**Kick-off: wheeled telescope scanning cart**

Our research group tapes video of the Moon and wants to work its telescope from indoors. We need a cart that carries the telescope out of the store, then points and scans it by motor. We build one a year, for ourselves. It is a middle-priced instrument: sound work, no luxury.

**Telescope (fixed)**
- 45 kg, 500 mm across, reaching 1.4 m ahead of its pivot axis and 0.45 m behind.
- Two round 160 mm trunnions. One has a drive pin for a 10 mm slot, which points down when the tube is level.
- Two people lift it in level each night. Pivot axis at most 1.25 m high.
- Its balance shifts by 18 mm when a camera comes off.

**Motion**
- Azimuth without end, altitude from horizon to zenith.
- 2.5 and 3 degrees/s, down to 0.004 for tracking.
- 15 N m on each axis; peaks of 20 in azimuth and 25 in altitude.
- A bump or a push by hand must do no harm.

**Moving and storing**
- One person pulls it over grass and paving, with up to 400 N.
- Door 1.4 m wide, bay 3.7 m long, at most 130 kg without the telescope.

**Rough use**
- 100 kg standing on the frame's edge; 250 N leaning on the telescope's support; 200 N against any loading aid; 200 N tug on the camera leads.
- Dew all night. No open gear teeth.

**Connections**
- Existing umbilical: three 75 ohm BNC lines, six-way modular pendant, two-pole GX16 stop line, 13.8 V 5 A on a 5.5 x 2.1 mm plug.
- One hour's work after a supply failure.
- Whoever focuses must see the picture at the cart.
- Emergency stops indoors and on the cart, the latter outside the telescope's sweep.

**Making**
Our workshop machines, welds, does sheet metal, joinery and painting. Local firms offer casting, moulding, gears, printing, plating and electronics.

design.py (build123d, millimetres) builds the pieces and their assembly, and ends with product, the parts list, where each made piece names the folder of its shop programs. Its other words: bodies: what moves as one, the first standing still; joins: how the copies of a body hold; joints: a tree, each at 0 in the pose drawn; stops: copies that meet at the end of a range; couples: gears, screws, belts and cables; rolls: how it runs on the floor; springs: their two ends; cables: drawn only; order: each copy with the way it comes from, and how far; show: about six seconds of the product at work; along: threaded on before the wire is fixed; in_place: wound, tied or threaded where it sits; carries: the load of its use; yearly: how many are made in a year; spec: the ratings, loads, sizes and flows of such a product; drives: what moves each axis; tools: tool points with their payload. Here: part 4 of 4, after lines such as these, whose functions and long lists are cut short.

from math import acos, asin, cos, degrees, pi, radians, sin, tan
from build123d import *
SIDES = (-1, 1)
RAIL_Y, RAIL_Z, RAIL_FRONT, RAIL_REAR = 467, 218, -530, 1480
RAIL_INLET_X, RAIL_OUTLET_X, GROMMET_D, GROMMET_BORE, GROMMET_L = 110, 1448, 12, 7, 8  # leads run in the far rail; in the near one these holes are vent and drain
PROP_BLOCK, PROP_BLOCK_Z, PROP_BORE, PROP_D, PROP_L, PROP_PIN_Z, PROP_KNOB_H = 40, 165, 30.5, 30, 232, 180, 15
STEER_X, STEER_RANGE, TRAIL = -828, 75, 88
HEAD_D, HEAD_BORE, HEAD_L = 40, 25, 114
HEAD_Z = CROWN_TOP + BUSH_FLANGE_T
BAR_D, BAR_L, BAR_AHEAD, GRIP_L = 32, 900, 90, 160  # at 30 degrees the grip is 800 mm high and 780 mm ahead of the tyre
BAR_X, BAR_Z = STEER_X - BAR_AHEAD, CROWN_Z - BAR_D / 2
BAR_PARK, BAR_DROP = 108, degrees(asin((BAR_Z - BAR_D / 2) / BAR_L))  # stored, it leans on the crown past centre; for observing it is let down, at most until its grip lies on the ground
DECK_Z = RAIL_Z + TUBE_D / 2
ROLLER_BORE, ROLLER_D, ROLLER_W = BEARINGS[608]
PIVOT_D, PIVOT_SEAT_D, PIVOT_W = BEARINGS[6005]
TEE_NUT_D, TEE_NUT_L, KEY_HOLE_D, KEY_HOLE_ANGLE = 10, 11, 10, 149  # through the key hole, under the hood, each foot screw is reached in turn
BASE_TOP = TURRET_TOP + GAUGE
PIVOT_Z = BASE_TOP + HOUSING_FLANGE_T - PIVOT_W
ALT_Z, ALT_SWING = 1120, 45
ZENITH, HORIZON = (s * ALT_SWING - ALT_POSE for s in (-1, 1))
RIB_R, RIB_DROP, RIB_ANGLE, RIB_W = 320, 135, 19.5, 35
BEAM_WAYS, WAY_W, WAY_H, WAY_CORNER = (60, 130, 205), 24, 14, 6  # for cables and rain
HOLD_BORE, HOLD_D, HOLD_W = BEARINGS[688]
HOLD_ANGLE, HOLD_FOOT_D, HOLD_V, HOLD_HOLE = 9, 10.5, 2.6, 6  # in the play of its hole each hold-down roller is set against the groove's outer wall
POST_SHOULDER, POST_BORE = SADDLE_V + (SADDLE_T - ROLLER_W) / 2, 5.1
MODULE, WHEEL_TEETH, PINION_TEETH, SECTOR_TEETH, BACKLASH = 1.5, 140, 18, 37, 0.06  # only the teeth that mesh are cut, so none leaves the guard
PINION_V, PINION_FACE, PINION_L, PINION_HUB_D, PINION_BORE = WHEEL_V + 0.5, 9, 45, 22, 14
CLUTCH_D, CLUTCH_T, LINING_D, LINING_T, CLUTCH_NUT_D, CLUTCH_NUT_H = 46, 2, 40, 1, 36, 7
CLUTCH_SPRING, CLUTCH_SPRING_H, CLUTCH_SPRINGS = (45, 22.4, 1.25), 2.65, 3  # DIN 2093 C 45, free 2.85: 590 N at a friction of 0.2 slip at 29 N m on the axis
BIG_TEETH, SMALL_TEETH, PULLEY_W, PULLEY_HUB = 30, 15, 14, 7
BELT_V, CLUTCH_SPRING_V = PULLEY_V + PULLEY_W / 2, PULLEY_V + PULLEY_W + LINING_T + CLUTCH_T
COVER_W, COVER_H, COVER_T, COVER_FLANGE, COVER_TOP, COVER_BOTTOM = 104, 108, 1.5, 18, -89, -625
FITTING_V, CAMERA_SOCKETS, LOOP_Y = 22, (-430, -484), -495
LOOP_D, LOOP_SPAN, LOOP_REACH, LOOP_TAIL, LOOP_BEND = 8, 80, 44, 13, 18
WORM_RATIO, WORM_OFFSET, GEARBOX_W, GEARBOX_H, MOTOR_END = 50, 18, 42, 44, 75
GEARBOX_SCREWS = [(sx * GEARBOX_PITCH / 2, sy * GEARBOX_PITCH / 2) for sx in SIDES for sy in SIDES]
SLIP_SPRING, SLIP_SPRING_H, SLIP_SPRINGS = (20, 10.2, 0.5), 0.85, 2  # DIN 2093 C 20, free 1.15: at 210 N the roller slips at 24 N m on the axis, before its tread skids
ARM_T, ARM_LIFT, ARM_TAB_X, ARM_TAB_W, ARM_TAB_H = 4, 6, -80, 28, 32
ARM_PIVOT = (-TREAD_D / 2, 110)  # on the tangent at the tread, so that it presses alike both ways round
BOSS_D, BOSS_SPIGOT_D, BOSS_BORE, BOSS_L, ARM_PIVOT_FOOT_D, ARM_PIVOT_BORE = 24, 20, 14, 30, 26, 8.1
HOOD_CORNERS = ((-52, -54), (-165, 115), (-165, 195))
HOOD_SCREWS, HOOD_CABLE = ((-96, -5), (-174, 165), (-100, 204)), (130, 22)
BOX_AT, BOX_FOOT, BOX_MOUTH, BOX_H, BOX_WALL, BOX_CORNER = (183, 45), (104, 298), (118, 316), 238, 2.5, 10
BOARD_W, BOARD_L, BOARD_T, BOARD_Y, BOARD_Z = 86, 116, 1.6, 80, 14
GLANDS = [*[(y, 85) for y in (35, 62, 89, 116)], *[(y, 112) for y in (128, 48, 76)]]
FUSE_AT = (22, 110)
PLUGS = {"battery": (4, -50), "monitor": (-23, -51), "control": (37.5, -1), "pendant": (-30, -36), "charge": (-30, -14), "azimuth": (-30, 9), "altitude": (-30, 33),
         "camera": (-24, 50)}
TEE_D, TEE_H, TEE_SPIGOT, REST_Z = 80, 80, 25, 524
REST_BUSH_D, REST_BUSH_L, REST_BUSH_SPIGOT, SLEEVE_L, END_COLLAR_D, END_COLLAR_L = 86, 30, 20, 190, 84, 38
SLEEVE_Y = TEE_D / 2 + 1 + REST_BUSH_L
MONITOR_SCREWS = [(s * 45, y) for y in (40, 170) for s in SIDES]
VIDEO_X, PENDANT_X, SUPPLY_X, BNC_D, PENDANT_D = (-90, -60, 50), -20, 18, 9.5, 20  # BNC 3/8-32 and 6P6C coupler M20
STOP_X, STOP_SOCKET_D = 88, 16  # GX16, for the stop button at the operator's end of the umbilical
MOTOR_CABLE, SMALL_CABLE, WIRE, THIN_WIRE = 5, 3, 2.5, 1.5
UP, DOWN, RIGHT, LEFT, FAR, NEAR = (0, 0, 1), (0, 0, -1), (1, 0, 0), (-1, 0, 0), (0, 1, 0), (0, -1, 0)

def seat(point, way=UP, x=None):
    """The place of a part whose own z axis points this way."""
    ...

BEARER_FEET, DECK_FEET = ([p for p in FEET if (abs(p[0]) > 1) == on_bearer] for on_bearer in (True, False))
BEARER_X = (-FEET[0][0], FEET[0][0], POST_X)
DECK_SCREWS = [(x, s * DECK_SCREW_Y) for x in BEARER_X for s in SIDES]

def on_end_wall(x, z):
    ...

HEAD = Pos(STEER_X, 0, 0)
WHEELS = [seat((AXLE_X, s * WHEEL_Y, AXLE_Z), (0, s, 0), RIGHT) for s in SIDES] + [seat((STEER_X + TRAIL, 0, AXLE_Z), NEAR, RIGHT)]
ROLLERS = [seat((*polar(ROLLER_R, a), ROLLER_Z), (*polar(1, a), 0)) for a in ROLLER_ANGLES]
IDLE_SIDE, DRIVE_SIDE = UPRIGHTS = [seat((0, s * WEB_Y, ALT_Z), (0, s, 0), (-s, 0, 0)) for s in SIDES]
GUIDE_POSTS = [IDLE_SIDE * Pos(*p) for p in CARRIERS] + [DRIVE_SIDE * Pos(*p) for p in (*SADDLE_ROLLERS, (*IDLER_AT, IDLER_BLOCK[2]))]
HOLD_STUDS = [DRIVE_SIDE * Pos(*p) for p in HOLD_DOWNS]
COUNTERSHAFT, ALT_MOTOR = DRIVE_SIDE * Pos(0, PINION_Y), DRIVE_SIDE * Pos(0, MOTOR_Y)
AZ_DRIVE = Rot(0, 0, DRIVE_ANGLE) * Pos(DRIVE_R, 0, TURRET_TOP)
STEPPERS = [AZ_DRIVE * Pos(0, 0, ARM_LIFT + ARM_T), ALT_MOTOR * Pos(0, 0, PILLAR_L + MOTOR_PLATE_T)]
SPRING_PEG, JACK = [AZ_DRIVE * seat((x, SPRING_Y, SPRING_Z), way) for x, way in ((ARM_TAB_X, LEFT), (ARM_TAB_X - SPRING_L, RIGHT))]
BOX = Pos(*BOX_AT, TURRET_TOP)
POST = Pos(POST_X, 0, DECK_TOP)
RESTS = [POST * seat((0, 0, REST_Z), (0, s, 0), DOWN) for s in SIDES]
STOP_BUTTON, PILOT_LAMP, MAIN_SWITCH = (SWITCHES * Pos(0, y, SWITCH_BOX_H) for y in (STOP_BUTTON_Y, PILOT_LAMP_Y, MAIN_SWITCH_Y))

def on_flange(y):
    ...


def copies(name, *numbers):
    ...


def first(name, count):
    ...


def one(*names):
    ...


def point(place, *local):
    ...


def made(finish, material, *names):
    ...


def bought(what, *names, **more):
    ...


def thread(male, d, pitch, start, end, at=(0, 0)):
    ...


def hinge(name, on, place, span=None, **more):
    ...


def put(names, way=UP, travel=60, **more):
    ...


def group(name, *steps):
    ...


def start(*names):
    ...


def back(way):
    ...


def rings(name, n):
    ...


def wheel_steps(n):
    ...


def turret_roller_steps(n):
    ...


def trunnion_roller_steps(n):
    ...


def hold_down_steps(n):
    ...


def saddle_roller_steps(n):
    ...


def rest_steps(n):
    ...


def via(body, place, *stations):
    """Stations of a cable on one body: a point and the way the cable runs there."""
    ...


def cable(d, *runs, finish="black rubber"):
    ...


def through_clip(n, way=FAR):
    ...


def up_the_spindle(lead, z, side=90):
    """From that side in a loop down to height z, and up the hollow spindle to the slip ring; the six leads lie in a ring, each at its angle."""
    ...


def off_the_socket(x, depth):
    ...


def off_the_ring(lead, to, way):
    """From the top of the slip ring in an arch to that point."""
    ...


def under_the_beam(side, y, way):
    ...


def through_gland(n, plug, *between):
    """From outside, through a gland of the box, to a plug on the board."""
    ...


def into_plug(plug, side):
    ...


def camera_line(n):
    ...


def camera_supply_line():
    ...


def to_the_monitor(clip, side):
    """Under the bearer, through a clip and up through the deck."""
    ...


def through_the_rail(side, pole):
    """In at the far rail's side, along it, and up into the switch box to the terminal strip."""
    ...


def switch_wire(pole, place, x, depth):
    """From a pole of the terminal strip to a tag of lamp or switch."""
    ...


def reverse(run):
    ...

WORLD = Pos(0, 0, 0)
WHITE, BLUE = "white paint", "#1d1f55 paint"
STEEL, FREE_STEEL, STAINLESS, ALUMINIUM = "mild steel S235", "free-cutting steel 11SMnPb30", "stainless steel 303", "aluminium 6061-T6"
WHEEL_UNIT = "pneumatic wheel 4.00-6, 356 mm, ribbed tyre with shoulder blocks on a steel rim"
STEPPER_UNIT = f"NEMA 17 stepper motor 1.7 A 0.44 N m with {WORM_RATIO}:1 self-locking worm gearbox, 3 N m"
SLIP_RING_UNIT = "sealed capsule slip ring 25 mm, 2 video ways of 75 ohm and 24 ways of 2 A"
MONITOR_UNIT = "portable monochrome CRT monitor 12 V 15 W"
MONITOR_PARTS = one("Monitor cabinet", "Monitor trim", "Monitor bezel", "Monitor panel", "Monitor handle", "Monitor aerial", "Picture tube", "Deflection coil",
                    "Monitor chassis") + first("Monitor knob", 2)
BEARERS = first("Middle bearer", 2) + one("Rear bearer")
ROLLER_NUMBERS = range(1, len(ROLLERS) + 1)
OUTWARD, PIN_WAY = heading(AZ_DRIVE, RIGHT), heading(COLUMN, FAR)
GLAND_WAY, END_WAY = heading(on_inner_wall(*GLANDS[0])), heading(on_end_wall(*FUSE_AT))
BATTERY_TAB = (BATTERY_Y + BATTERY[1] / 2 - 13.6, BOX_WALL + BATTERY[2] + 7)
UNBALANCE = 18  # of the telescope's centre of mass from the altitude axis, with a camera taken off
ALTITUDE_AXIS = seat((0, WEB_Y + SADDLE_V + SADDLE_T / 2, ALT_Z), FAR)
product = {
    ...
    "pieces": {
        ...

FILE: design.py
        **made(WHITE, "structural steel S355", "Side rail", "Fork stem"),
        **made(BLUE, STEEL, "Yoke base", "Idle upright", "Drive upright", "Upright rib", "Yoke beam", "Drive arm", "Arm boss", "Spring seat"),
        **made("zinc steel", FREE_STEEL, "Fork spacer", "Hub spacer", "Spindle"),
        **made("blackened steel", FREE_STEEL, "Front axle"),
        **made("bronze", "phosphor bronze", "Head bush", "Arm pivot", "Slip roller"),
        **made(WHITE, "plywood", "Deck", "Deck panel"),
        **made("#2a2833 paint", "plywood", "Lower plate", "Upper plate"),
        **made("stainless steel", "stainless steel 304", "Prop leg", "Prop foot", "Drive tyre", "Roller track", "Roller keeper", "Lead loop", "Clutch plate", "Slip plate"),
        **made("stainless steel", STAINLESS, "Roller spacer", "Roller post", "Hold-down stud", "Pinion", "Pinion stud", "Drive wheel"),
        **made("aluminium", ALUMINIUM, "Turret foot", "Bearing housing", "Pinion bracket", "Idler block", "Motor pillar", "Motor plate", "Stay pillar", "Wheel stay",
               "Battery clamp"),
        **made("#1d2555 anodised aluminium", ALUMINIUM, "Saddle", "Elevation wheel", "Trunnion roller"),
        **made("#15151a anodised aluminium", ALUMINIUM, "Cross pipe"),
        **made(WHITE, "aluminium 5052-H32", "Edge band", "Socket plate"),
        **made(BLUE, "aluminium 5052-H32", "Drive cover"),
        **made("#1d1f55 plastic", "acetal (POM)", "Side pad"),
        **made("white plastic", "acetal (POM)", "Clutch lining", "Slip lining"),
        **made(BLUE, "PA12", "Hub cap", "Sector guard"),
        **made("#e8c21c paint", "PA12", "Switch box"),
        **made("stainless steel", "stainless steel 304", "Arm spring"),
        **made("#2a2838 paint", "PA12", "Drive hood"),
        **made("#bdb9ea paint", "PA12", "Box", "Box lid"),
        **made("green", "FR4", "Controller board"),
        **made("white plastic", "PVC", "Post flange", "Rest sleeve", "Side stop"),
        **made("black plastic", "PVC", "Post socket", "Post collar", "Post mast", "Post tee"),
        **made("#a9a6b4 plastic", "PVC", "Rest bush", "End collar"),
        **bought(WHEEL_UNIT, "Tyre", finish="#38363b rubber", material="rubber NR", grams=1700),
        **bought(WHEEL_UNIT, "Rim", finish="#232022 paint", material="steel DC01", grams=1400),
        **bought("BEARING 6004", "Wheel bearing inner", "Wheel bearing outer"),
        **bought("BEARING 6005", "Pivot bearing inner", "Pivot bearing outer"),
        **bought("BEARING 608", "Turret roller inner", "Turret roller outer", "Guide roller inner", "Guide roller outer"),
        **bought("BEARING 688", "Pinion bearing inner", "Pinion bearing outer", "Hold-down roller inner", "Hold-down roller outer", "Stay bearing inner", "Stay bearing outer"),
        **bought(STEPPER_UNIT, "Geared stepper", finish="dark grey paint", material="aluminium A380", grams=670, threads=[thread(False, 4, 0.7, 0, 10, p) for p in GEARBOX_SCREWS]),
        **bought(STEPPER_UNIT, "Stepper shaft", finish="steel", material="steel C45", grams=26),
        **bought(SLIP_RING_UNIT, "Slip ring", finish="black plastic", material="ABS", grams=30),
        **bought(SLIP_RING_UNIT, "Slip ring rotor", finish="black plastic", material="ABS", grams=6),
        **bought("rubber hose 9.5 x 17.5", "Rotor coupling", finish="black rubber", material="rubber NBR", grams=5),
        **bought("self-adhesive grit tape 19 x 0.8, grey", "Grit tape", finish="#9a98a2 plastic", material="PVC", grams=45),
        **bought("disc spring DIN 2093 C 45, 45 x 22.4 x 1.25, free height 2.85", "Clutch spring", finish="blackened steel", material="spring steel", grams=12),
        **bought("disc spring DIN 2093 A 25, 25 x 12.2 x 1.5, free height 2.05", "Drawbar spring", finish="zinc steel", material="spring steel", grams=4),
        **bought("disc spring DIN 2093 C 20, 20 x 10.2 x 0.5, free height 1.15", "Slip spring", finish="zinc steel", material="spring steel", grams=1),
        **bought("slotted nut DIN 70852 M22 x 1.5", "Clutch nut", finish="zinc steel", material="steel C45", grams=32, threads=[thread(False, PINION_HUB_D, 1.5, 0, CLUTCH_NUT_H)]),
        **bought("pronged tee nut M8 x 11", "Yoke nut", finish="zinc steel", material="steel DC01", grams=6, threads=[thread(False, 8, 1.25, -1.5, TEE_NUT_L)]),
        **bought("timing pulley HTD 5M, 30 teeth, without hub, bore 22 H7", "Pinion pulley", finish="aluminium", material=ALUMINIUM, grams=50),
        **bought("timing pulley HTD 5M, 15 teeth, bore 8", "Motor pulley", finish="aluminium", material=ALUMINIUM, grams=18,
                 threads=[{"male": False, "d": 4, "pitch": 0.7, "from": [4, 0, PULLEY_W + PULLEY_HUB / 2], "to": [9, 0, PULLEY_W + PULLEY_HUB / 2]}]),
        **bought("timing belt HTD 800-5M-9", "Belt", finish="black rubber", material="rubber CR", grams=28),
        **bought("polyurethane roller sleeve 25 x 18.4 x 16, 80 Shore A", "Drive tread", finish="black rubber", material="TPU", grams=4),
        **bought("ribbed rubber plug for tube 38 x 4", "Tube plug", finish="#3a3640 rubber", material="rubber EPDM", grams=9),
        **bought("ribbed rubber plug for tube 38 x 3", "Neck plug", finish="#3a3640 rubber", material="rubber EPDM", grams=9),
        **bought("ribbed rubber plug for tube 32 x 2", "Grip plug", finish="#3a3640 rubber", material="rubber EPDM", grams=7),
        **bought("push-in rubber grommet 7 x 12", "Rail grommet", finish="black rubber", material="rubber EPDM", grams=1),
        **bought("cable tie 12 x 200, black", "Cable tie", finish="#3a3640 plastic", material="PA6", grams=3, flexible=True),
        **{name: {"bought": f"nylon P-clip for cable of {d} mm", "finish": "black plastic", "material": "PA6", "grams": 1}
           for name, d in (("Motor clip", MOTOR_CABLE), ("Small clip", SMALL_CABLE))},
        **bought("self-adhesive foam tape 20 x 6", "Battery pad", finish="black rubber", material="foam", grams=1),
        **bought("shaft nut KMK 5, M25 x 1.5, with locking insert", "Shaft nut", finish="zinc steel", material="steel C45", grams=32, threads=[thread(False, PIVOT_D, 1.5, 0, 9)]),
        **bought("hexagon bolt ISO 4014 M12 x 150, 8.8", "Fork bolt", finish="zinc steel", material="bolt steel 23MnB4", grams=148, threads=[thread(True, 12, 1.75, -114, -150)]),
        **bought("wide washer ISO 7093 M6", "Jack washer", finish="zinc steel", material="steel DC01", grams=3),
        **bought("wide washer ISO 7093 M8", "Stem washer", "Foot washer", finish="zinc steel", material="steel DC01", grams=6),
        **bought("wide nylon washer 13 x 37 x 3", "Friction washer", finish="white plastic", material="PA6", grams=3),
        **bought("round grip nut M8, 32 x 15, thread right through", "Prop knob", finish="black plastic", material="PA6", grams=15, threads=[thread(False, 8, 1.25, 0, PROP_KNOB_H)]),
        **bought("panel fuse holder M12 x 1 with fuse 5 x 20, T 4 A", "Fuse holder", finish="black plastic", material="PA6", grams=8, threads=[thread(True, 12, 1, 0, -11)]),
        **bought("sealed lead-acid battery 12 V 7 Ah", "Battery", finish="black plastic", material="ABS", grams=2100),
        **bought("latching emergency stop button 16 mm, 1 NC, 30 V 5 A", "Stop button", finish="red plastic", material="PA6", grams=20, threads=[thread(True, 16, 1.5, 0, -14)]),
        **bought("panel socket GX16, two poles, M16 x 1", "Stop socket", finish="nickel", material="brass C360", grams=12, threads=[thread(True, STOP_SOCKET_D, 1, 0, -11)]),
        **bought("panel indicator lamp 12 V 20 mA, green, M8 x 1", "Pilot lamp", finish="#2fb44a plastic", material="PA6", grams=3, threads=[thread(True, 8, 1, 0, -14)]),
        **bought("terminal strip, six poles of 2.5 mm2", "Terminal strip", finish="white plastic", material="PA6", grams=14),
        **bought("BNC bulkhead socket 75 ohm, 3/8-32, SMB at the back", "Video socket", finish="nickel", material="brass C360", grams=9, threads=[thread(True, BNC_D, 0.8, 0, -9)]),
        **bought("BNC elbow bulkhead socket 75 ohm, 3/8-32, SMB at the back", "Camera socket", finish="#2a2833 paint", material="brass C360", grams=18,
                 threads=[thread(True, BNC_D, 0.8, 0, -9)]),
        **bought("panel nut 3/8-32", "Video socket nut", finish="nickel", material="brass C360", grams=2, threads=[thread(False, BNC_D, 0.8, 0, 2.5)]),
        **bought("modular 6P6C panel coupler, M20", "Pendant socket", finish="black plastic", material="PA6", grams=12, threads=[thread(True, PENDANT_D, 1.5, 0, -12)]),
        **bought("panel nut M20 x 1.5", "Pendant socket nut", finish="black plastic", material="PA6", grams=2, threads=[thread(False, PENDANT_D, 1.5, 0, 5)]),
        **bought(MONITOR_UNIT, "Monitor cabinet", finish="#3b3a38 plastic", material="ABS", grams=900, threads=[thread(False, 5, 0.8, 0, 14, p) for p in MONITOR_SCREWS]),
        **bought(MONITOR_UNIT, "Monitor bezel", finish="#17161c plastic", material="ABS", grams=120),
        **bought(MONITOR_UNIT, "Monitor panel", finish="#77777c plastic", material="ABS", grams=130),
        **bought(MONITOR_UNIT, "Monitor trim", "Monitor knob", "Monitor handle", "Monitor aerial", finish="chrome", material="ABS", grams=25),
        **bought(MONITOR_UNIT, "Picture tube", finish="#8f86a0 plastic", material="glass", grams=3000),
        **bought(MONITOR_UNIT, "Deflection coil", finish="copper", material="copper", grams=350),
        **bought(MONITOR_UNIT, "Monitor chassis", finish="green plastic", material="FR4", grams=2300),
        **bought("toggle switch, one pole, 30 V 6 A, bush M6 x 0.75", "Main switch", finish="nickel", material="brass C360", grams=5, threads=[thread(True, 6, 0.75, 5, -BOX_WALL)]),
        **bought("ISO4035 M6x0.75", "Main switch nut"),
        **bought("JACK 5.5x2.1", "Supply socket"),
        **bought("GLAND M12", "Gland"),
        **bought("DIN6799 7", "Pinion clip"),
        **bought("ISO2338 8x40", "Roller pin"),
        **bought("ISO10642 M4x12", "Gearbox screw"),
        **bought("ISO10642 M4x12", "Side pad screw", finish="blackened steel"),
        **bought("ISO10642 M5x16", "Elevation wheel screw"),
        **bought("ISO10642 M6x25", "Spindle screw"),
        **bought("ISO10642 M8x75", "Deck screw", "Short foot screw"),
        **bought("ISO10642 M8x110", "Foot screw"),
        **bought("ISO7380 M3x5", "Cover screw", "Hub cap screw", "Guard screw", "Switch box screw", finish="blackened steel"),
        **bought("ISO7380 M3x12", "Strip screw"),
        **bought("ISO7380 M5x10", "Hold-down screw"),
        **bought("ISO7380 M5x16", "Idler block screw"),
        **bought("ISO7380 M5x25", "Guide roller screw", finish="blackened steel"),
        **bought("ISO7380 M6x16", "Drive screw", "Motor plate screw", "Stay screw"),
        **bought("ISO7380 M8x16", "Stem screw"),
        **bought("ISO4762 M5x10", "Housing screw"),
        **bought("ISO4762 M5x25", "Idler screw"),
        **bought("ISO4762 M5x35", "Monitor screw"),
        **bought("ISO4762 M6x8", "Altitude stop screw"),
        **bought("ISO4762 M6x12", "Spring peg"),
        **bought("ISO4762 M8x10", "Steering stop screw"),
        **bought("ISO4017 M6x40", "Jack bolt"),
        **bought("ISO4017 M6x45", "Flange bolt"),
        **bought("ISO4017 M8x25", "Yoke screw"),
        **bought("ISO4017 M8x50", "Arm screw"),
        **bought("ISO4017 M8x60", "Prop bolt"),
        **bought("ISO4017 M8x120", "Post bolt"),
        **bought("ISO4026 M4x5", "Set screw"),
        **bought("ISO4026 M6x8", "Prop screw"),
        **bought("ISO4026 M8x16", "Collar screw"),
        **bought("TAPPING 2.9x9.5", "Board screw", "Slip ring screw"),
        **bought("TAPPING 4.2x13", "Clip screw"),
        **bought("TAPPING 4.2x16", "Keeper screw", "Hood screw", "Box screw", "Clamp screw"),
        **bought("TAPPING 4.2x19", "Socket plate screw", "Spring seat screw"),
        **bought("ISO7089 M5", "Guide roller washer", "Monitor washer"),
        **bought("ISO7089 M6", "Flange washer"),
        **bought("ISO7089 M8", "Yoke washer", "Arm washer", "Post washer"),
        **bought("ISO7089 M12", "Fork washer", "Axle washer"),
        **bought("ISO7040 M5", "Guide roller nut"),
        **bought("ISO7040 M6", "Flange nut", "Spring peg nut"),
        **bought("ISO7040 M8", "Deck nut", "Foot nut", "Arm nut", "Post nut"),
        **bought("ISO7040 M12", "Fork nut", "Axle nut"),
        **bought("ISO4032 M6", "Jack nut"),
        **bought("ISO4032 M8", "Loop nut"),
        **bought("ISO4035 M8x1", "Supply socket nut", "Pilot lamp nut"),
        **bought("ISO4035 M10x1", "Slip nut"),
        **bought("ISO4035 M12x1", "Fuse holder nut"),
        **bought("ISO4035 M12x1.5", "Gland nut"),
        **bought("ISO4035 M16x1", "Stop socket nut"),
        **bought("ISO4035 M16x1.5", "Stop button nut"),
    },
    "bodies": {
        "frame": one("Side rail"),
        "steering": one("Fork crown", "Fork stem", "Steering stop screw", "Stem washer", "Stem screw", "Front axle", "Drawbar spring") + ["Hub spacer-3"]
        + copies("Wheel bearing inner", 5, 6) + [c for name in ("Fork leg", "Fork spacer", "Fork bolt", "Fork washer", "Fork nut", "Friction washer") for c in first(name, 2)],
        "drawbar": one("Drawbar", "Drawbar sleeve", "Drawbar grip") + first("Grip plug", 2),
        **{name: [f"Tyre-{n}", f"Rim-{n}", *copies("Wheel bearing outer", 2 * n - 1, 2 * n)] for n, name in enumerate(("near wheel", "far wheel", "front wheel"), 1)},
        "turret": one("Upper plate", "Edge band", "Roller track", "Bearing housing", "Pivot bearing outer", "Yoke base", "Idle upright", "Drive upright", "Upright rib",
                      "Pinion bracket", "Pinion stud", "Pinion clip", "Belt", "Idler block", "Idler screw", "Motor plate", "Drive cover", "Lead loop", "Arm pivot", "Arm screw",
                      "Arm washer", "Arm nut", "Arm spring", "Spring seat", "Jack bolt", "Jack washer", "Drive hood", "Box", "Box lid", "Battery", "Battery clamp", "Battery pad",
                      "Controller board", "Sector guard", "Fuse holder", "Fuse holder nut", "Hub cap", "Slip ring")
        + ["Geared stepper-2", "Supply socket-2", "Supply socket nut-2"] + copies("Gearbox screw", 5, 6, 7, 8) + copies("Clip screw", 8, 9, 10, 11, 12)
        + copies("Video socket nut", 4, 5) + copies("Small clip", 8, 9, 10)
        + [c for name, count in (("Housing screw", 3), ("Slip ring screw", 3), ("Hub cap screw", 3), ("Yoke screw", 8), ("Yoke washer", 8), ("Yoke nut", 8), ("Side pad", 2),
                                 ("Side pad screw", 8), ("Hold-down stud", 2), ("Hold-down roller inner", 2), ("Hold-down screw", 2), ("Altitude stop screw", 2),
                                 ("Roller post", 5), ("Guide roller inner", 5), ("Guide roller washer", 5), ("Guide roller screw", 4), ("Guide roller nut", 4),
                                 ("Pinion bearing inner", 2), ("Drive screw", 4), ("Idler block screw", 2), ("Motor pillar", 2), ("Motor plate screw", 2), ("Cover screw", 4),
                                 ("Camera socket", 2), ("Loop nut", 4), ("Spring seat screw", 4), ("Hood screw", 3), ("Box screw", 4), ("Clamp screw", 2), ("Board screw", 4),
                                 ("Gland", 7), ("Gland nut", 7), ("Jack nut", 3), ("Motor clip", 2), ("Yoke beam", 2), ("Guard screw", 4)) for c in first(name, count)],
        **{f"turret roller {n}": [f"Turret roller outer-{n}"] for n in ROLLER_NUMBERS},
        "drive arm": one("Drive arm", "Arm boss", "Geared stepper", "Spring peg", "Spring peg nut", "Wheel stay", "Stay bearing outer") + first("Gearbox screw", 4)
        + first("Stay pillar", 2) + first("Stay screw", 4),
        "azimuth motor": one("Stepper shaft", "Drive wheel", "Slip roller", "Drive tread", "Slip plate", "Slip nut", "Stay bearing inner") + ["Set screw-2"]
        + first("Slip lining", 2) + first("Slip spring", SLIP_SPRINGS),
        "altitude": one("Saddle", "Elevation wheel") + first("Elevation wheel screw", 4),
        **{f"guide roller {n}": [f"Guide roller outer-{n}"] + [f"Trunnion roller-{n}"] * (n < 3) for n in (1, 2, 3, 4, 5)},
        **{f"hold-down roller {n}": [f"Hold-down roller outer-{n}"] for n in (1, 2)},
        "pinion": one("Pinion", "Pinion pulley", "Clutch nut") + first("Clutch spring", CLUTCH_SPRINGS)
        + [c for name in ("Clutch plate", "Clutch lining", "Pinion bearing outer") for c in first(name, 2)],
        "altitude motor": ["Stepper shaft-2", "Motor pulley-1", "Set screw-1"],
        **{f"rest roller {n}": [f"Rest sleeve-{n}", f"Side stop-{n}", *copies("Rest bush", 2 * n - 1, 2 * n)] for n in (1, 2)},
    },
    "joins": [
        # TIG fillet welds
        *[[tube, rail, "weld"] for tube in first("Cross tube", 4) + BEARERS for rail in first("Side rail", 2)],
        *[[f"Crush sleeve-{n}", BEARERS[BEARER_X.index(min(BEARER_X, key=lambda at: abs(at - x)))], "weld"] for n, (x, _) in enumerate(DECK_SCREWS + BEARER_FEET, 1)],
        *[["Switch plate-1", tube, "weld"] for tube in ("Side rail-2", "Cross tube-4")],
        *[[f"Axle hanger-{n}", other, "weld"] for n in (1, 2) for other in (f"Side rail-{n}", "Axle tube-1")],
        *[[stub, "Axle tube-1", "weld"] for stub in first("Stub axle", 2)],
        *[[f"{a}-{n}", f"{b}-{n}", "weld"] for a, b in (("Prop sleeve", "Side rail"), ("Prop foot", "Prop leg")) for n in (1, 2)],
        *[[*one(a, b), "weld"] for a, b in (("Neck post", "Cross tube"), ("Neck arm", "Neck post"), ("Head tube", "Neck arm"), ("Steering stop", "Head tube"),
                                            ("Fork stem", "Fork crown"), ("Drawbar sleeve", "Drawbar"), ("Drawbar grip", "Drawbar"), ("Idle upright", "Yoke base"),
                                            ("Drive upright", "Yoke base"), ("Upright rib", "Idle upright"), ("Arm boss", "Drive arm"))],
        *[[beam, other, "weld"] for beam in first("Yoke beam", 2) for other in one("Yoke base", "Idle upright", "Drive upright")],
        *[[leg, "Fork crown-1", "weld"] for leg in first("Fork leg", 2)],
        # Pressed, tied, snapped and stuck on
        *[[bush, "Head tube-1", "press"] for bush in first("Head bush", 2)],
        *[[plug, tube, "press"] for plug, tube in zip(first("Tube plug", 4) + ["Neck plug-1"], copies("Side rail", 1, 2, 1, 2) + ["Neck arm-1"])],
        *[[plug, "Drawbar grip-1", "press"] for plug in first("Grip plug", 2)],
        *[[grommet, seat_, "press"] for grommet, seat_ in zip(first("Rail grommet", 2), ("Side rail-2", "Switch plate-1"))],
        *[[tie, tube, "tie"] for tie, tube in zip(first("Cable tie", 4), ("Side rail-1", "Cross tube-2", "Cross tube-2", "Neck arm-1"))],
        *[[f"Wheel bearing outer-{n}", f"Rim-{(n + 1) // 2}", "press"] for n in range(1, 7)],
        *[[ring_, "Pinion-1", "press"] for ring_ in first("Pinion bearing outer", 2)],
        *[[f"{a}-{n}", f"{b}-{n}", "press"] for a, b in (("Guide roller outer", "Trunnion roller"), ("Hold-down roller inner", "Hold-down stud")) for n in (1, 2)],
        *[[tee_nut, "Upper plate-1", "press"] for tee_nut in first("Yoke nut", 8)],
        *[[*one("Rotor coupling", other), "press"] for other in ("Spindle", "Slip ring rotor")],
        [*one("Pivot bearing outer", "Bearing housing"), "press"],
        [*one("Stay bearing outer", "Wheel stay"), "press"],
        [*one("Stay bearing inner", "Drive wheel"), "press"],
        [*one("Pinion stud", "Pinion bracket"), "press"],
        [*one("Drive tread", "Slip roller"), "press"],
        [*one("Box lid", "Box"), "snap"],
        [*one("Battery pad", "Battery clamp"), "glue"],
        [*one("Grit tape", "Drive tyre"), "glue"],
        # Epoxy on plywood and metal, solvent cement on PVC
        *[[*one(a, b), "glue"] for a, b in (("Drive tyre", "Lower plate"), ("Edge band", "Upper plate"), ("Roller track", "Upper plate"), ("Post socket", "Post flange"),
                                            ("Post collar", "Post socket"), ("Post tee", "Post mast"), ("Cross pipe", "Post tee"))],
        *[[f"Rest bush-{n}", f"Rest sleeve-{(n + 1) // 2}", "glue"] for n in range(1, 5)],
        *[[f"Side stop-{n}", f"Rest sleeve-{n}", "glue"] for n in (1, 2)],
    ],
    "joints": [
        {**hinge("azimuth", "frame", Pos(0, 0, PIVOT_Z + PIVOT_W / 2)), "moves": "turret"},  # endless, through the slip ring
        hinge("altitude", "turret", ALTITUDE_AXIS, [ZENITH, HORIZON]),  # from the zenith down to the horizon, where the tube lies over its rest
        hinge("pinion", "turret", COUNTERSHAFT * Pos(0, 0, BELT_V)),
        hinge("altitude motor", "turret", STEPPERS[1]),
        # The arm also swings a little inward, after the tyre's run-out; outward it is lifted by hand only, and the hood ends its way
        hinge("drive arm", "turret", AZ_DRIVE * Pos(*ARM_PIVOT, ARM_LIFT + BOSS_L / 2), [0, 1.7]),
        hinge("azimuth motor", "drive arm", STEPPERS[0]),
        *[hinge(f"turret roller {n}", "frame", place) for n, place in enumerate(ROLLERS, 1)],
        *[hinge(f"guide roller {n}", "turret", place * Pos(0, 0, POST_SHOULDER + ROLLER_W / 2)) for n, place in enumerate(GUIDE_POSTS, 1)],
        *[hinge(f"hold-down roller {n}", "turret", place * Pos(0, 0, HOLD_V + HOLD_W / 2)) for n, place in enumerate(HOLD_STUDS, 1)],
        hinge("steering", "frame", HEAD * Pos(0, 0, HEAD_Z + HEAD_L / 2), [-STEER_RANGE, STEER_RANGE], holds_by="hand"),
        hinge("drawbar", "steering", seat((BAR_X, 0, BAR_Z), FAR), [-BAR_DROP, BAR_PARK], holds_by=one("Friction washer", "Drawbar sleeve")),
        *[hinge(name, on, seat(place.position, FAR)) for name, on, place in zip(("near wheel", "far wheel", "front wheel"), ("frame", "frame", "steering"), WHEELS)],
        *[hinge(f"rest roller {n}", "frame", place * Pos(0, 0, SLEEVE_Y + SLEEVE_L / 2)) for n, place in enumerate(RESTS, 1)],
    ],
    "stops": [
        *[{"joint": "steering", "at": s * STEER_RANGE, "between": one("Steering stop screw", "Steering stop")} for s in SIDES],
        {"joint": "drawbar", "at": BAR_PARK, "between": one("Drawbar", "Fork crown")},
        *[{"joint": "altitude", "at": end, "between": ["Saddle-1", f"Altitude stop screw-{n}"]} for n, end in enumerate((HORIZON, ZENITH), 1)],
    ],
    "couples": [
        {"follows": "azimuth motor", "drive": "azimuth", "between": one("Drive tread", "Grit tape"), "friction": True},
        *[{"follows": f"guide roller {n}", "drive": "altitude", "between": [f"Guide roller outer-{n}", "Saddle-1"], "friction": True} for n in (3, 4)],
        {"follows": "pinion", "drive": "altitude", "ratio": -WHEEL_TEETH / PINION_TEETH, "between": one("Pinion", "Elevation wheel")},
        {"follows": "altitude motor", "drive": "pinion", "between": one("Motor pulley", "Pinion pulley"), "belt": "Belt-1"},
    ],
    "springs": [{"copy": "Arm spring-1", "from": ["drive arm", point(SPRING_PEG)], "to": ["turret", point(JACK)]}],  # 300 N, which puts 150 N on the tread
    "drives": [
        {"joint": "azimuth", "by": one("Geared stepper", "Stepper shaft"), "rated": 15, "peak": 20, "speed": 2.5, "brake": False},  # 1524:1; the clutch slips at 24 N m, the tread would at 34
        {"joint": "altitude", "by": ["Geared stepper-2", "Stepper shaft-2"], "rated": 15, "peak": 25, "speed": 3, "brake": False},  # 778:1; the worm locks itself, the clutch slips at 29 N m
    ],
    "tools": [{"on": "Saddle-1", "at": [UNBALANCE, 0, ALT_Z], "payload_kg": 45}],  # the telescope lies in the saddle and on the trunnion rollers
    "carries": [{"on": ["Saddle-1", *first("Trunnion roller", 2)], "newtons": 450}],
    "rolls": {"along": list(LEFT), "wheels": [["near wheel", "Tyre-1"], ["far wheel", "Tyre-2"], ["front wheel", "Tyre-3"]]},  # pulled by hand; it has no brake, and is chocked

    # Supply: the umbilical's current-limited 13.8 V 5 A adaptor feeds the board over the slip ring and a 4 A fuse. Adaptor and 12 V battery (4 A fuse in the box's wall)
    # each reach the main relay through a diode, so the battery works only while the adaptor is off. Behind that relay lie all loads, 2.5 A together:
    # monitor (1.3 A, back down over the slip ring), cameras, logic, drivers and the pilot lamp. The main switch on the frame works its coil through a voltage monitor,
    # which drops it at 11.2 V and lets it in again at 12.1 V; after that the battery gives 0.25 mA, and nothing with the switch off.
    # Charge: 3.3 ohm, a resettable fuse of 0.5 A and a diode feed the battery alone and float it at 13.6 V; the fuse trips at 1 A, so the resistor stays under its 5 W.
    # Stop: a second relay feeds the drivers. Its coil hangs on a loop through the latching button on the frame and, over the stop socket, a second one beside the operator;
    # either button, a broken core or a pulled umbilical cuts the drives. Closing the loop starts nothing, since the pendant's keys must be held.
    # Logic: 5 V 0.1 A from the regulator of the controller module. The pendant is five keys to ground on pulled-up inputs, over the six-core modular line.
    # Motors: one A4988 driver each, set to 1 A, over four screened cores of 0.22 mm2 (AWG 24); with the logic they draw 0.6 A.
    # There are no brakes or encoders: steps are counted. Azimuth has no end, and altitude finds its zero on a stop, where the clutch slips.
    # Cameras: 12 V 0.5 A through a 1 A resettable fuse to a socket on the far upright. Two RG-179 lines run from there over the slip ring to the socket plate;
    # Slip ring: two video ways, six for the pendant, three for each pole of the supply, two for each of the monitor's, five for the control lead (switch out and back,
    # loop out and back, ground). Its lower leads plug onto the backs of the sockets (SMB, 6P6C, 2.8 mm blades) and into the monitor, or end on the terminal strip,
    # so the turret lifts off with its harness. Leads pass the glands with their contacts crimped on, and get their housings inside. No plug fits another's socket.
    "cables": [
        *[cable(SMALL_CABLE, off_the_socket(x, depth), through_clip(clip), up_the_spindle(lead, z))
          for clip, (x, depth, lead, z) in enumerate(((VIDEO_X[0], 14, 180, 182), (VIDEO_X[1], 14, 120, 192), (PENDANT_X, 24, 240, 170), (SUPPLY_X, 13, 60, 182)))],
        cable(SMALL_CABLE, off_the_socket(VIDEO_X[2], 14), to_the_monitor(4, 1)),
        cable(SMALL_CABLE, reverse(up_the_spindle(300, 185, 0)), to_the_monitor(5, -1)),
        cable(SMALL_CABLE, reverse(up_the_spindle(0, 192, 60)), through_clip(6, NEAR), through_the_rail(1, 2)),
        cable(SMALL_CABLE, off_the_socket(STOP_X, 16), via("frame", WORLD, ((RAIL_INLET_X - 36, 380, 195), (1, 0, 0.6))), through_the_rail(-1, 4)),
        # The strip's poles: switch out, switch back, ground, loop out, from the button on to the stop socket, loop back
        switch_wire(0, MAIN_SWITCH, -4, 18), switch_wire(1, MAIN_SWITCH, 4, 18), switch_wire(2, PILOT_LAMP, -2, 19), switch_wire(3, PILOT_LAMP, 2, 19),
        switch_wire(3, STOP_BUTTON, -4, 35), switch_wire(4, STOP_BUTTON, 4, 35),
        cable(SMALL_CABLE, off_the_ring(300, (34, 4), (1, 0.7, 0)), through_gland(0, "pendant")),
        cable(SMALL_CABLE, off_the_ring(0, (30, 17), (1, 1, 0.2)), through_gland(5, "monitor", ((-12, GLANDS[5][0], 85), DOWN))),
        cable(SMALL_CABLE, off_the_ring(60, (20, 28), (0.6, 1, 0)), through_gland(1, "charge")),
        cable(SMALL_CABLE, off_the_ring(120, (6, 35), (0.4, 1, 0.2)), through_gland(6, "control", ((PLUGS["control"][0], BOARD_Y + PLUGS["control"][1], 60), DOWN))),
        camera_line(0),
        camera_line(1),
        camera_supply_line(),
        cable(MOTOR_CABLE, via("drive arm", STEPPERS[0], ((-WORM_OFFSET, MOTOR_END + 6, GEARBOX_H / 2), FAR), ((-WORM_OFFSET - 21, MOTOR_END + 27, GEARBOX_H / 2), LEFT)),
              via("turret", AZ_DRIVE, ((HOOD_CORNERS[1][0], *HOOD_CABLE), LEFT)), through_clip(10),
              under_the_beam(-1, BEAM_WAYS[0], (1, 0.4, 0)), via("turret", WORLD, ((20, 130, BASE_TOP + 20), RIGHT)), through_gland(2, "azimuth")),
        cable(MOTOR_CABLE, via("turret", STEPPERS[1], ((-WORM_OFFSET, MOTOR_END + 6, GEARBOX_H / 2), FAR), ((10, MOTOR_END + 36, GEARBOX_H / 2), RIGHT), ((38, MOTOR_END, GEARBOX_H / 2), NEAR)),
              via("turret", DRIVE_SIDE, ((38, COVER_BOTTOM, 70), NEAR), ((80, -760, 60), RIGHT)), through_clip(11),
              under_the_beam(-1, BEAM_WAYS[2], (1, -0.5, 0)), via("turret", WORLD, ((30, 165, BASE_TOP + 30), RIGHT)), through_gland(3, "altitude")),
        cable(WIRE, via("turret", BOX, ((22, *BATTERY_TAB), UP), ((25, 40, 125), FAR)), via("turret", BOX * on_end_wall(*FUSE_AT), ((3, 0, -33), UP)), finish="red plastic"),
        cable(WIRE, via("turret", BOX * on_end_wall(*FUSE_AT), ((-3, 0, -33), DOWN)), into_plug("battery", 1), finish="red plastic"),
        cable(WIRE, via("turret", BOX, ((-22, *BATTERY_TAB), UP), ((-10, 16, 118), FAR)), into_plug("battery", -1)),
    ],
    # Screws in tapped holes, set screws and plain nuts go in with medium thread locker.
    "order": [
        start("Side rail-1"),
        put(first("Cross tube", 4) + BEARERS, FAR, 40), put("Neck post-1", FAR, 520),
        put("Side rail-2", FAR, 40), put(first("Crush sleeve", 10), UP, 45), put("Switch plate-1", UP, 20),
        put(first("Axle hanger", 2), DOWN, 30),
        put("Axle tube-1", FAR, 1000),
        put("Stub axle-1", NEAR), put("Stub axle-2", FAR),
        put("Prop sleeve-1", NEAR), put("Prop sleeve-2", FAR),
        put("Neck arm-1"), put("Head tube-1", LEFT), put("Steering stop-1", DOWN, 20),
        put("Head bush-1", DOWN, 30), put("Head bush-2", UP, 30),
        put(copies("Tube plug", 1, 2), LEFT, 20), put(copies("Tube plug", 3, 4) + ["Neck plug-1"], RIGHT, 20),
        {"put": first("Cable tie", 4), "in_place": "tied"},
        *[step for n in (1, 2) for step in (group(f"prop {n}", start(f"Prop leg-{n}"), put(f"Prop foot-{n}", DOWN, 20)), put(f"@prop {n}", DOWN, 230),
                                            put(f"Prop bolt-{n}", LEFT, 70), put(f"Prop knob-{n}", RIGHT, 30),
                                            put(f"Prop screw-{n}", (NEAR, FAR)[n - 1], 20))],
        group("fork", start("Fork crown-1"), put("Fork stem-1", DOWN, 140), put("Fork leg-1", NEAR, 20), put("Fork leg-2", FAR, 20), put("Steering stop screw-1", UP, 20)),
        put("@fork", DOWN, 150), put("Stem washer-1", UP, 25), put("Stem screw-1", UP, 25),
        group("drawbar", start("Drawbar-1"), put("Drawbar sleeve-1", RIGHT, 30), put("Drawbar grip-1", LEFT, 30), put("Grip plug-1", NEAR, 20), put("Grip plug-2", FAR, 20)),
        put("@drawbar", LEFT, 80), put(first("Friction washer", 2), LEFT, 50),
        group("front wheel", *wheel_steps(3), put("Front axle-1", NEAR, 110), put("Fork spacer-1", NEAR, 30), put("Fork spacer-2", FAR, 30)),
        put("@front wheel", DOWN, 210),
        put(first("Fork bolt", 2), NEAR, 160), put("Drawbar spring-1", FAR, 30), put(first("Fork washer", 2), FAR, 30), put(first("Fork nut", 2), FAR, 30),
        *[step for n, out in ((1, NEAR), (2, FAR)) for step in (group(f"wheel {n}", *wheel_steps(n)), put(f"@wheel {n}", out, 120), put(f"Axle washer-{n}", out, 30),
                                                                put(f"Axle nut-{n}", out, 30))],
        put("Rail grommet-1", NEAR, 15), put("Rail grommet-2", UP, 15),
        *[{"put": [board], "path": [[0, 0, 150], [420, 0, 0]]} for board in one("Deck", "Deck panel")],
        put(first("Deck screw", 6), UP, 90), put(first("Deck nut", 6), DOWN, 25),
        group("sockets", start("Socket plate-1"), put(first("Video socket", 3) + one("Pendant socket", "Supply socket", "Stop socket"), FAR, 30),
              put(first("Video socket nut", 3) + one("Pendant socket nut", "Supply socket nut", "Stop socket nut"), NEAR, 30)),
        put("@sockets", DOWN, 50), put(first("Socket plate screw", 3), DOWN, 110),
        put(first("Small clip", 7), DOWN, 15), put(first("Clip screw", 7), DOWN, 20),
        put(first("Turret foot", 6), UP, 30),
        group("lower plate", start("Lower plate-1"), put("Drive tyre-1", UP, 30), {"put": ["Grit tape-1"], "in_place": "wound"}, put("Spindle-1", DOWN, 70), put(first("Spindle screw", 3), UP, 30),
              *[step for n in ROLLER_NUMBERS for step in turret_roller_steps(n)], put(first("Roller keeper", 6), UP, 20), put(first("Keeper screw", 12), UP, 20)),
        put("@lower plate", UP, 80), put(first("Foot screw", 4) + first("Short foot screw", 2), UP, 120), put(first("Foot washer", 2), DOWN, 20), put(first("Foot nut", 6), DOWN, 20),
        group("turret",
              group("yoke", start("Yoke base-1"), put(one("Idle upright", "Drive upright"), UP, 30), put("Upright rib-1", NEAR, 45), put("Yoke beam-1", LEFT, 20), put("Yoke beam-2", RIGHT, 20)),
              start("@yoke"),
              group("upper plate", start("Upper plate-1"), put("Edge band-1", UP, 30), put("Roller track-1", DOWN, 20), put(first("Yoke nut", 8), DOWN, 20)),
              put("@upper plate", DOWN, 30),
              group("housing", start("Bearing housing-1"), put(rings("Pivot bearing", 1), UP, 20)),
              put("@housing", UP, 30), put(first("Housing screw", 3), UP, 20), put(first("Yoke washer", 4), UP, 820), put(first("Yoke screw", 4), UP, 820),
              *[{"put": copies(name, n, n + 1), "path": [[0, 0, 35], [0, s * 130, 0]]} for name in ("Yoke washer", "Yoke screw") for n, s in ((5, -1), (7, 1))]),
        put("@turret", UP, 70), put("Shaft nut-1", UP, 20), put("Rotor coupling-1", UP, 20),
        group("hub cap", start("Hub cap-1"), put(one("Slip ring", "Slip ring rotor"), DOWN, 80), put(first("Slip ring screw", 3), DOWN, 45)),
        put("@hub cap", UP, 45), put(first("Hub cap screw", 3), UP, 15),
        group("drive arm", start("Drive arm-1"), put("Arm boss-1", UP, 20), put(one("Geared stepper", "Stepper shaft"), UP, 45), put(first("Gearbox screw", 4), DOWN, 20),
              group("drive wheel", group("slip roller", start("Slip roller-1"), put("Drive tread-1", DOWN, 25)), start("Drive wheel-1"),
                    *[put(c, DOWN, 40) for c in ("Slip lining-1", "@slip roller", "Slip lining-2", "Slip plate-1", *first("Slip spring", SLIP_SPRINGS), "Slip nut-1")]),
              put("@drive wheel", DOWN, 35), put("Set screw-2", OUTWARD, 12), put(first("Stay pillar", 2), DOWN, 20), put(first("Stay screw", 2), UP, 60),
              group("stay", start("Wheel stay-1"), put(rings("Stay bearing", 1), UP, 12)), put("@stay", DOWN, 20), put(copies("Stay screw", 3, 4), DOWN, 20),
              put("Spring peg-1", back(OUTWARD), 20), put("Spring peg nut-1", OUTWARD, 12), put("Arm pivot-1", DOWN, 40)),
        group("azimuth drive", start("Jack bolt-1"), put("Jack washer-1", back(OUTWARD), 45), put("Jack nut-1", back(OUTWARD), 45), put("Jack nut-2", back(OUTWARD), 25),
              put("Spring seat-1", back(OUTWARD), 65), put("Jack nut-3", back(OUTWARD), 15), put("Arm spring-1", OUTWARD, 15),
              put("@drive arm", OUTWARD, 100), put("Arm screw-1", DOWN, 60), put("Arm washer-1", UP, 20), put("Arm nut-1", UP, 20)),
        put("@azimuth drive", OUTWARD, 100), put(first("Spring seat screw", 4), UP, 25),  # the jack is run out against the spring afterwards
        put("Drive hood-1", UP, 125), put(first("Hood screw", 3), UP, 20),
        put(copies("Small clip", 8, 9, 10) + first("Motor clip", 2), UP, 15), put(copies("Clip screw", 8, 9, 10, 11, 12), UP, 20),
        *trunnion_roller_steps(1), *trunnion_roller_steps(2), *hold_down_steps(1), *hold_down_steps(2), put(first("Altitude stop screw", 2), FAR, 45),
        put("Saddle-1", FAR, 45), *saddle_roller_steps(3), *saddle_roller_steps(4),
        *[step for n, way in ((1, FAR), (2, NEAR)) for step in (put(f"Side pad-{n}", way, 20), put(copies("Side pad screw", *range(4 * n - 3, 4 * n + 1)), way, 20))],
        put("Elevation wheel-1", FAR, 30), put(first("Elevation wheel screw", 4), FAR, 20),
        group("pinion", start("Pinion-1"), put(rings("Pinion bearing", 1), NEAR, 12), put(rings("Pinion bearing", 2), FAR, 12),
              *[put(c, FAR, 45) for c in (*one("Clutch plate", "Clutch lining", "Pinion pulley"), "Clutch lining-2", "Clutch plate-2", *first("Clutch spring", CLUTCH_SPRINGS), "Clutch nut-1")]),
        group("countershaft", start("Pinion bracket-1"), put("Pinion stud-1", NEAR, 70), put("@pinion", FAR, 55), put("Pinion clip-1", RIGHT, 15)),
        put("@countershaft", FAR, 50), put(copies("Drive screw", 1, 2), NEAR, 20),
        put(first("Motor pillar", 2), FAR, 45), put(copies("Drive screw", 3, 4), NEAR, 20),
        group("altitude motor", start("Motor plate-1"), put(["Geared stepper-2", "Stepper shaft-2"], FAR, 45), put(copies("Gearbox screw", 5, 6, 7, 8), NEAR, 20),
              put("Motor pulley-1", NEAR, 35), put("Set screw-1", LEFT, 12)),
        put("@altitude motor", FAR, 45), put(first("Motor plate screw", 2), FAR, 20),
        {"put": ["Belt-1"], "in_place": "wound"},  # an endless belt, slipped over the pulleys while the motor plate is slack
        group("idler", start("Idler block-1"), put("Roller post-5", FAR, 20), put(rings("Guide roller", 5), FAR, 15), put("Guide roller washer-5", FAR, 15), put("Idler screw-1", FAR, 30)),
        {"put": ["@idler"], "path": [[40, 0, 0], [0, 50, 0]]}, put(first("Idler block screw", 2), NEAR, 20),
        put(first("Camera socket", 2) + ["Supply socket-2"], RIGHT, 20), put(copies("Video socket nut", 4, 5) + ["Supply socket nut-2"], LEFT, 15),
        group("loop", start("Lead loop-1"), put(copies("Loop nut", 1, 3), LEFT, 20)), put("@loop", RIGHT, 20), put(copies("Loop nut", 2, 4), LEFT, 15),
        put("Sector guard-1", FAR, 80), put(first("Guard screw", 4), FAR, 35), put("Drive cover-1", FAR, 120), put(first("Cover screw", 4), FAR, 15),
        put("Box-1", UP, 30), put(first("Box screw", 4), UP, 20), put("Controller board-1", UP, 240), put(first("Board screw", 4), UP, 15),
        put(first("Gland", 7), GLAND_WAY, 15), put(first("Gland nut", 7), back(GLAND_WAY), 15),
        put("Fuse holder-1", END_WAY, 45), put("Fuse holder nut-1", back(END_WAY), 40),
        put("Battery-1", UP, 250), group("clamp", start("Battery clamp-1"), put("Battery pad-1", DOWN, 15)), put("@clamp", UP, 160), put(first("Clamp screw", 2), UP, 20), put("Box lid-1", UP, 60),
        put("Terminal strip-1", UP, 20), put(first("Strip screw", 2), UP, 20),
        group("switch box", start("Switch box-1"), put("Main switch-1", DOWN, 75), put(one("Main switch nut", "Stop button", "Pilot lamp"), UP, 45),
              put(one("Stop button nut", "Pilot lamp nut"), DOWN, 60)),
        put("@switch box", UP, 30), put(first("Switch box screw", 4), UP, 15),
        put("Post flange-1", UP, 30), put(first("Flange bolt", 4), UP, 50), put(first("Flange washer", 4), DOWN, 20), put(first("Flange nut", 4), DOWN, 20),
        put("Post socket-1", UP, 40), put("Post collar-1", UP, 60), put("Post mast-1", UP, 200),
        put("Post washer-1", back(PIN_WAY), 20), put("Post bolt-1", back(PIN_WAY), 130), put("Post washer-2", PIN_WAY, 20), put("Post nut-1", PIN_WAY, 20),
        put("Post tee-1", UP, 40), put("Cross pipe-1", NEAR, 420), *rest_steps(1), *rest_steps(2),
        put(MONITOR_PARTS, NEAR, 150), put(first("Monitor washer", 4), DOWN, 15), put(first("Monitor screw", 4), DOWN, 45),
    ],
    "show": [
        {"move": {"drawbar": 30}, "seconds": 0.5},
        {"move": {"roll": 400}, "seconds": 1},
        {"move": {"steering": 30, "drawbar": 0}, "seconds": 0.5},
        {"move": {"azimuth": 120, "altitude": ZENITH}, "seconds": 1.5},
        {"move": {"azimuth": -70, "altitude": HORIZON}, "seconds": 2},
        {"move": {"azimuth": -55, "altitude": HORIZON - 15}, "seconds": 1, "steady": True},
    ],
    "spec": {
        "size": [3320, 1225, 1130],
        "grams": 121000,
        "volts": 12,
        "watts": 46,  # with monitor and cameras on and a flat battery charging
        "loads": [
            {"on": "Drawbar grip-1", "newtons": 400, "way": list(LEFT), "at": [BAR_X - BAR_L, 0, BAR_Z]},
            {"on": "Side rail-1", "newtons": 1000, "way": list(DOWN), "at": [BEARER_X[1], -RAIL_Y, DECK_Z]},  # someone steps on it to reach the tube
            {"on": "Idle upright-1", "newtons": 250, "way": list(FAR), "at": point(IDLE_SIDE, 0, -RIB_DROP, 0)},
            {"on": "Post tee-1", "newtons": 200, "way": list(RIGHT), "at": point(POST, 0, 0, REST_Z)},
            {"on": "Lead loop-1", "newtons": 200, "way": list(RIGHT), "at": point(on_flange(LOOP_Y), 0, 0, LOOP_REACH)},
        ],
    },
}
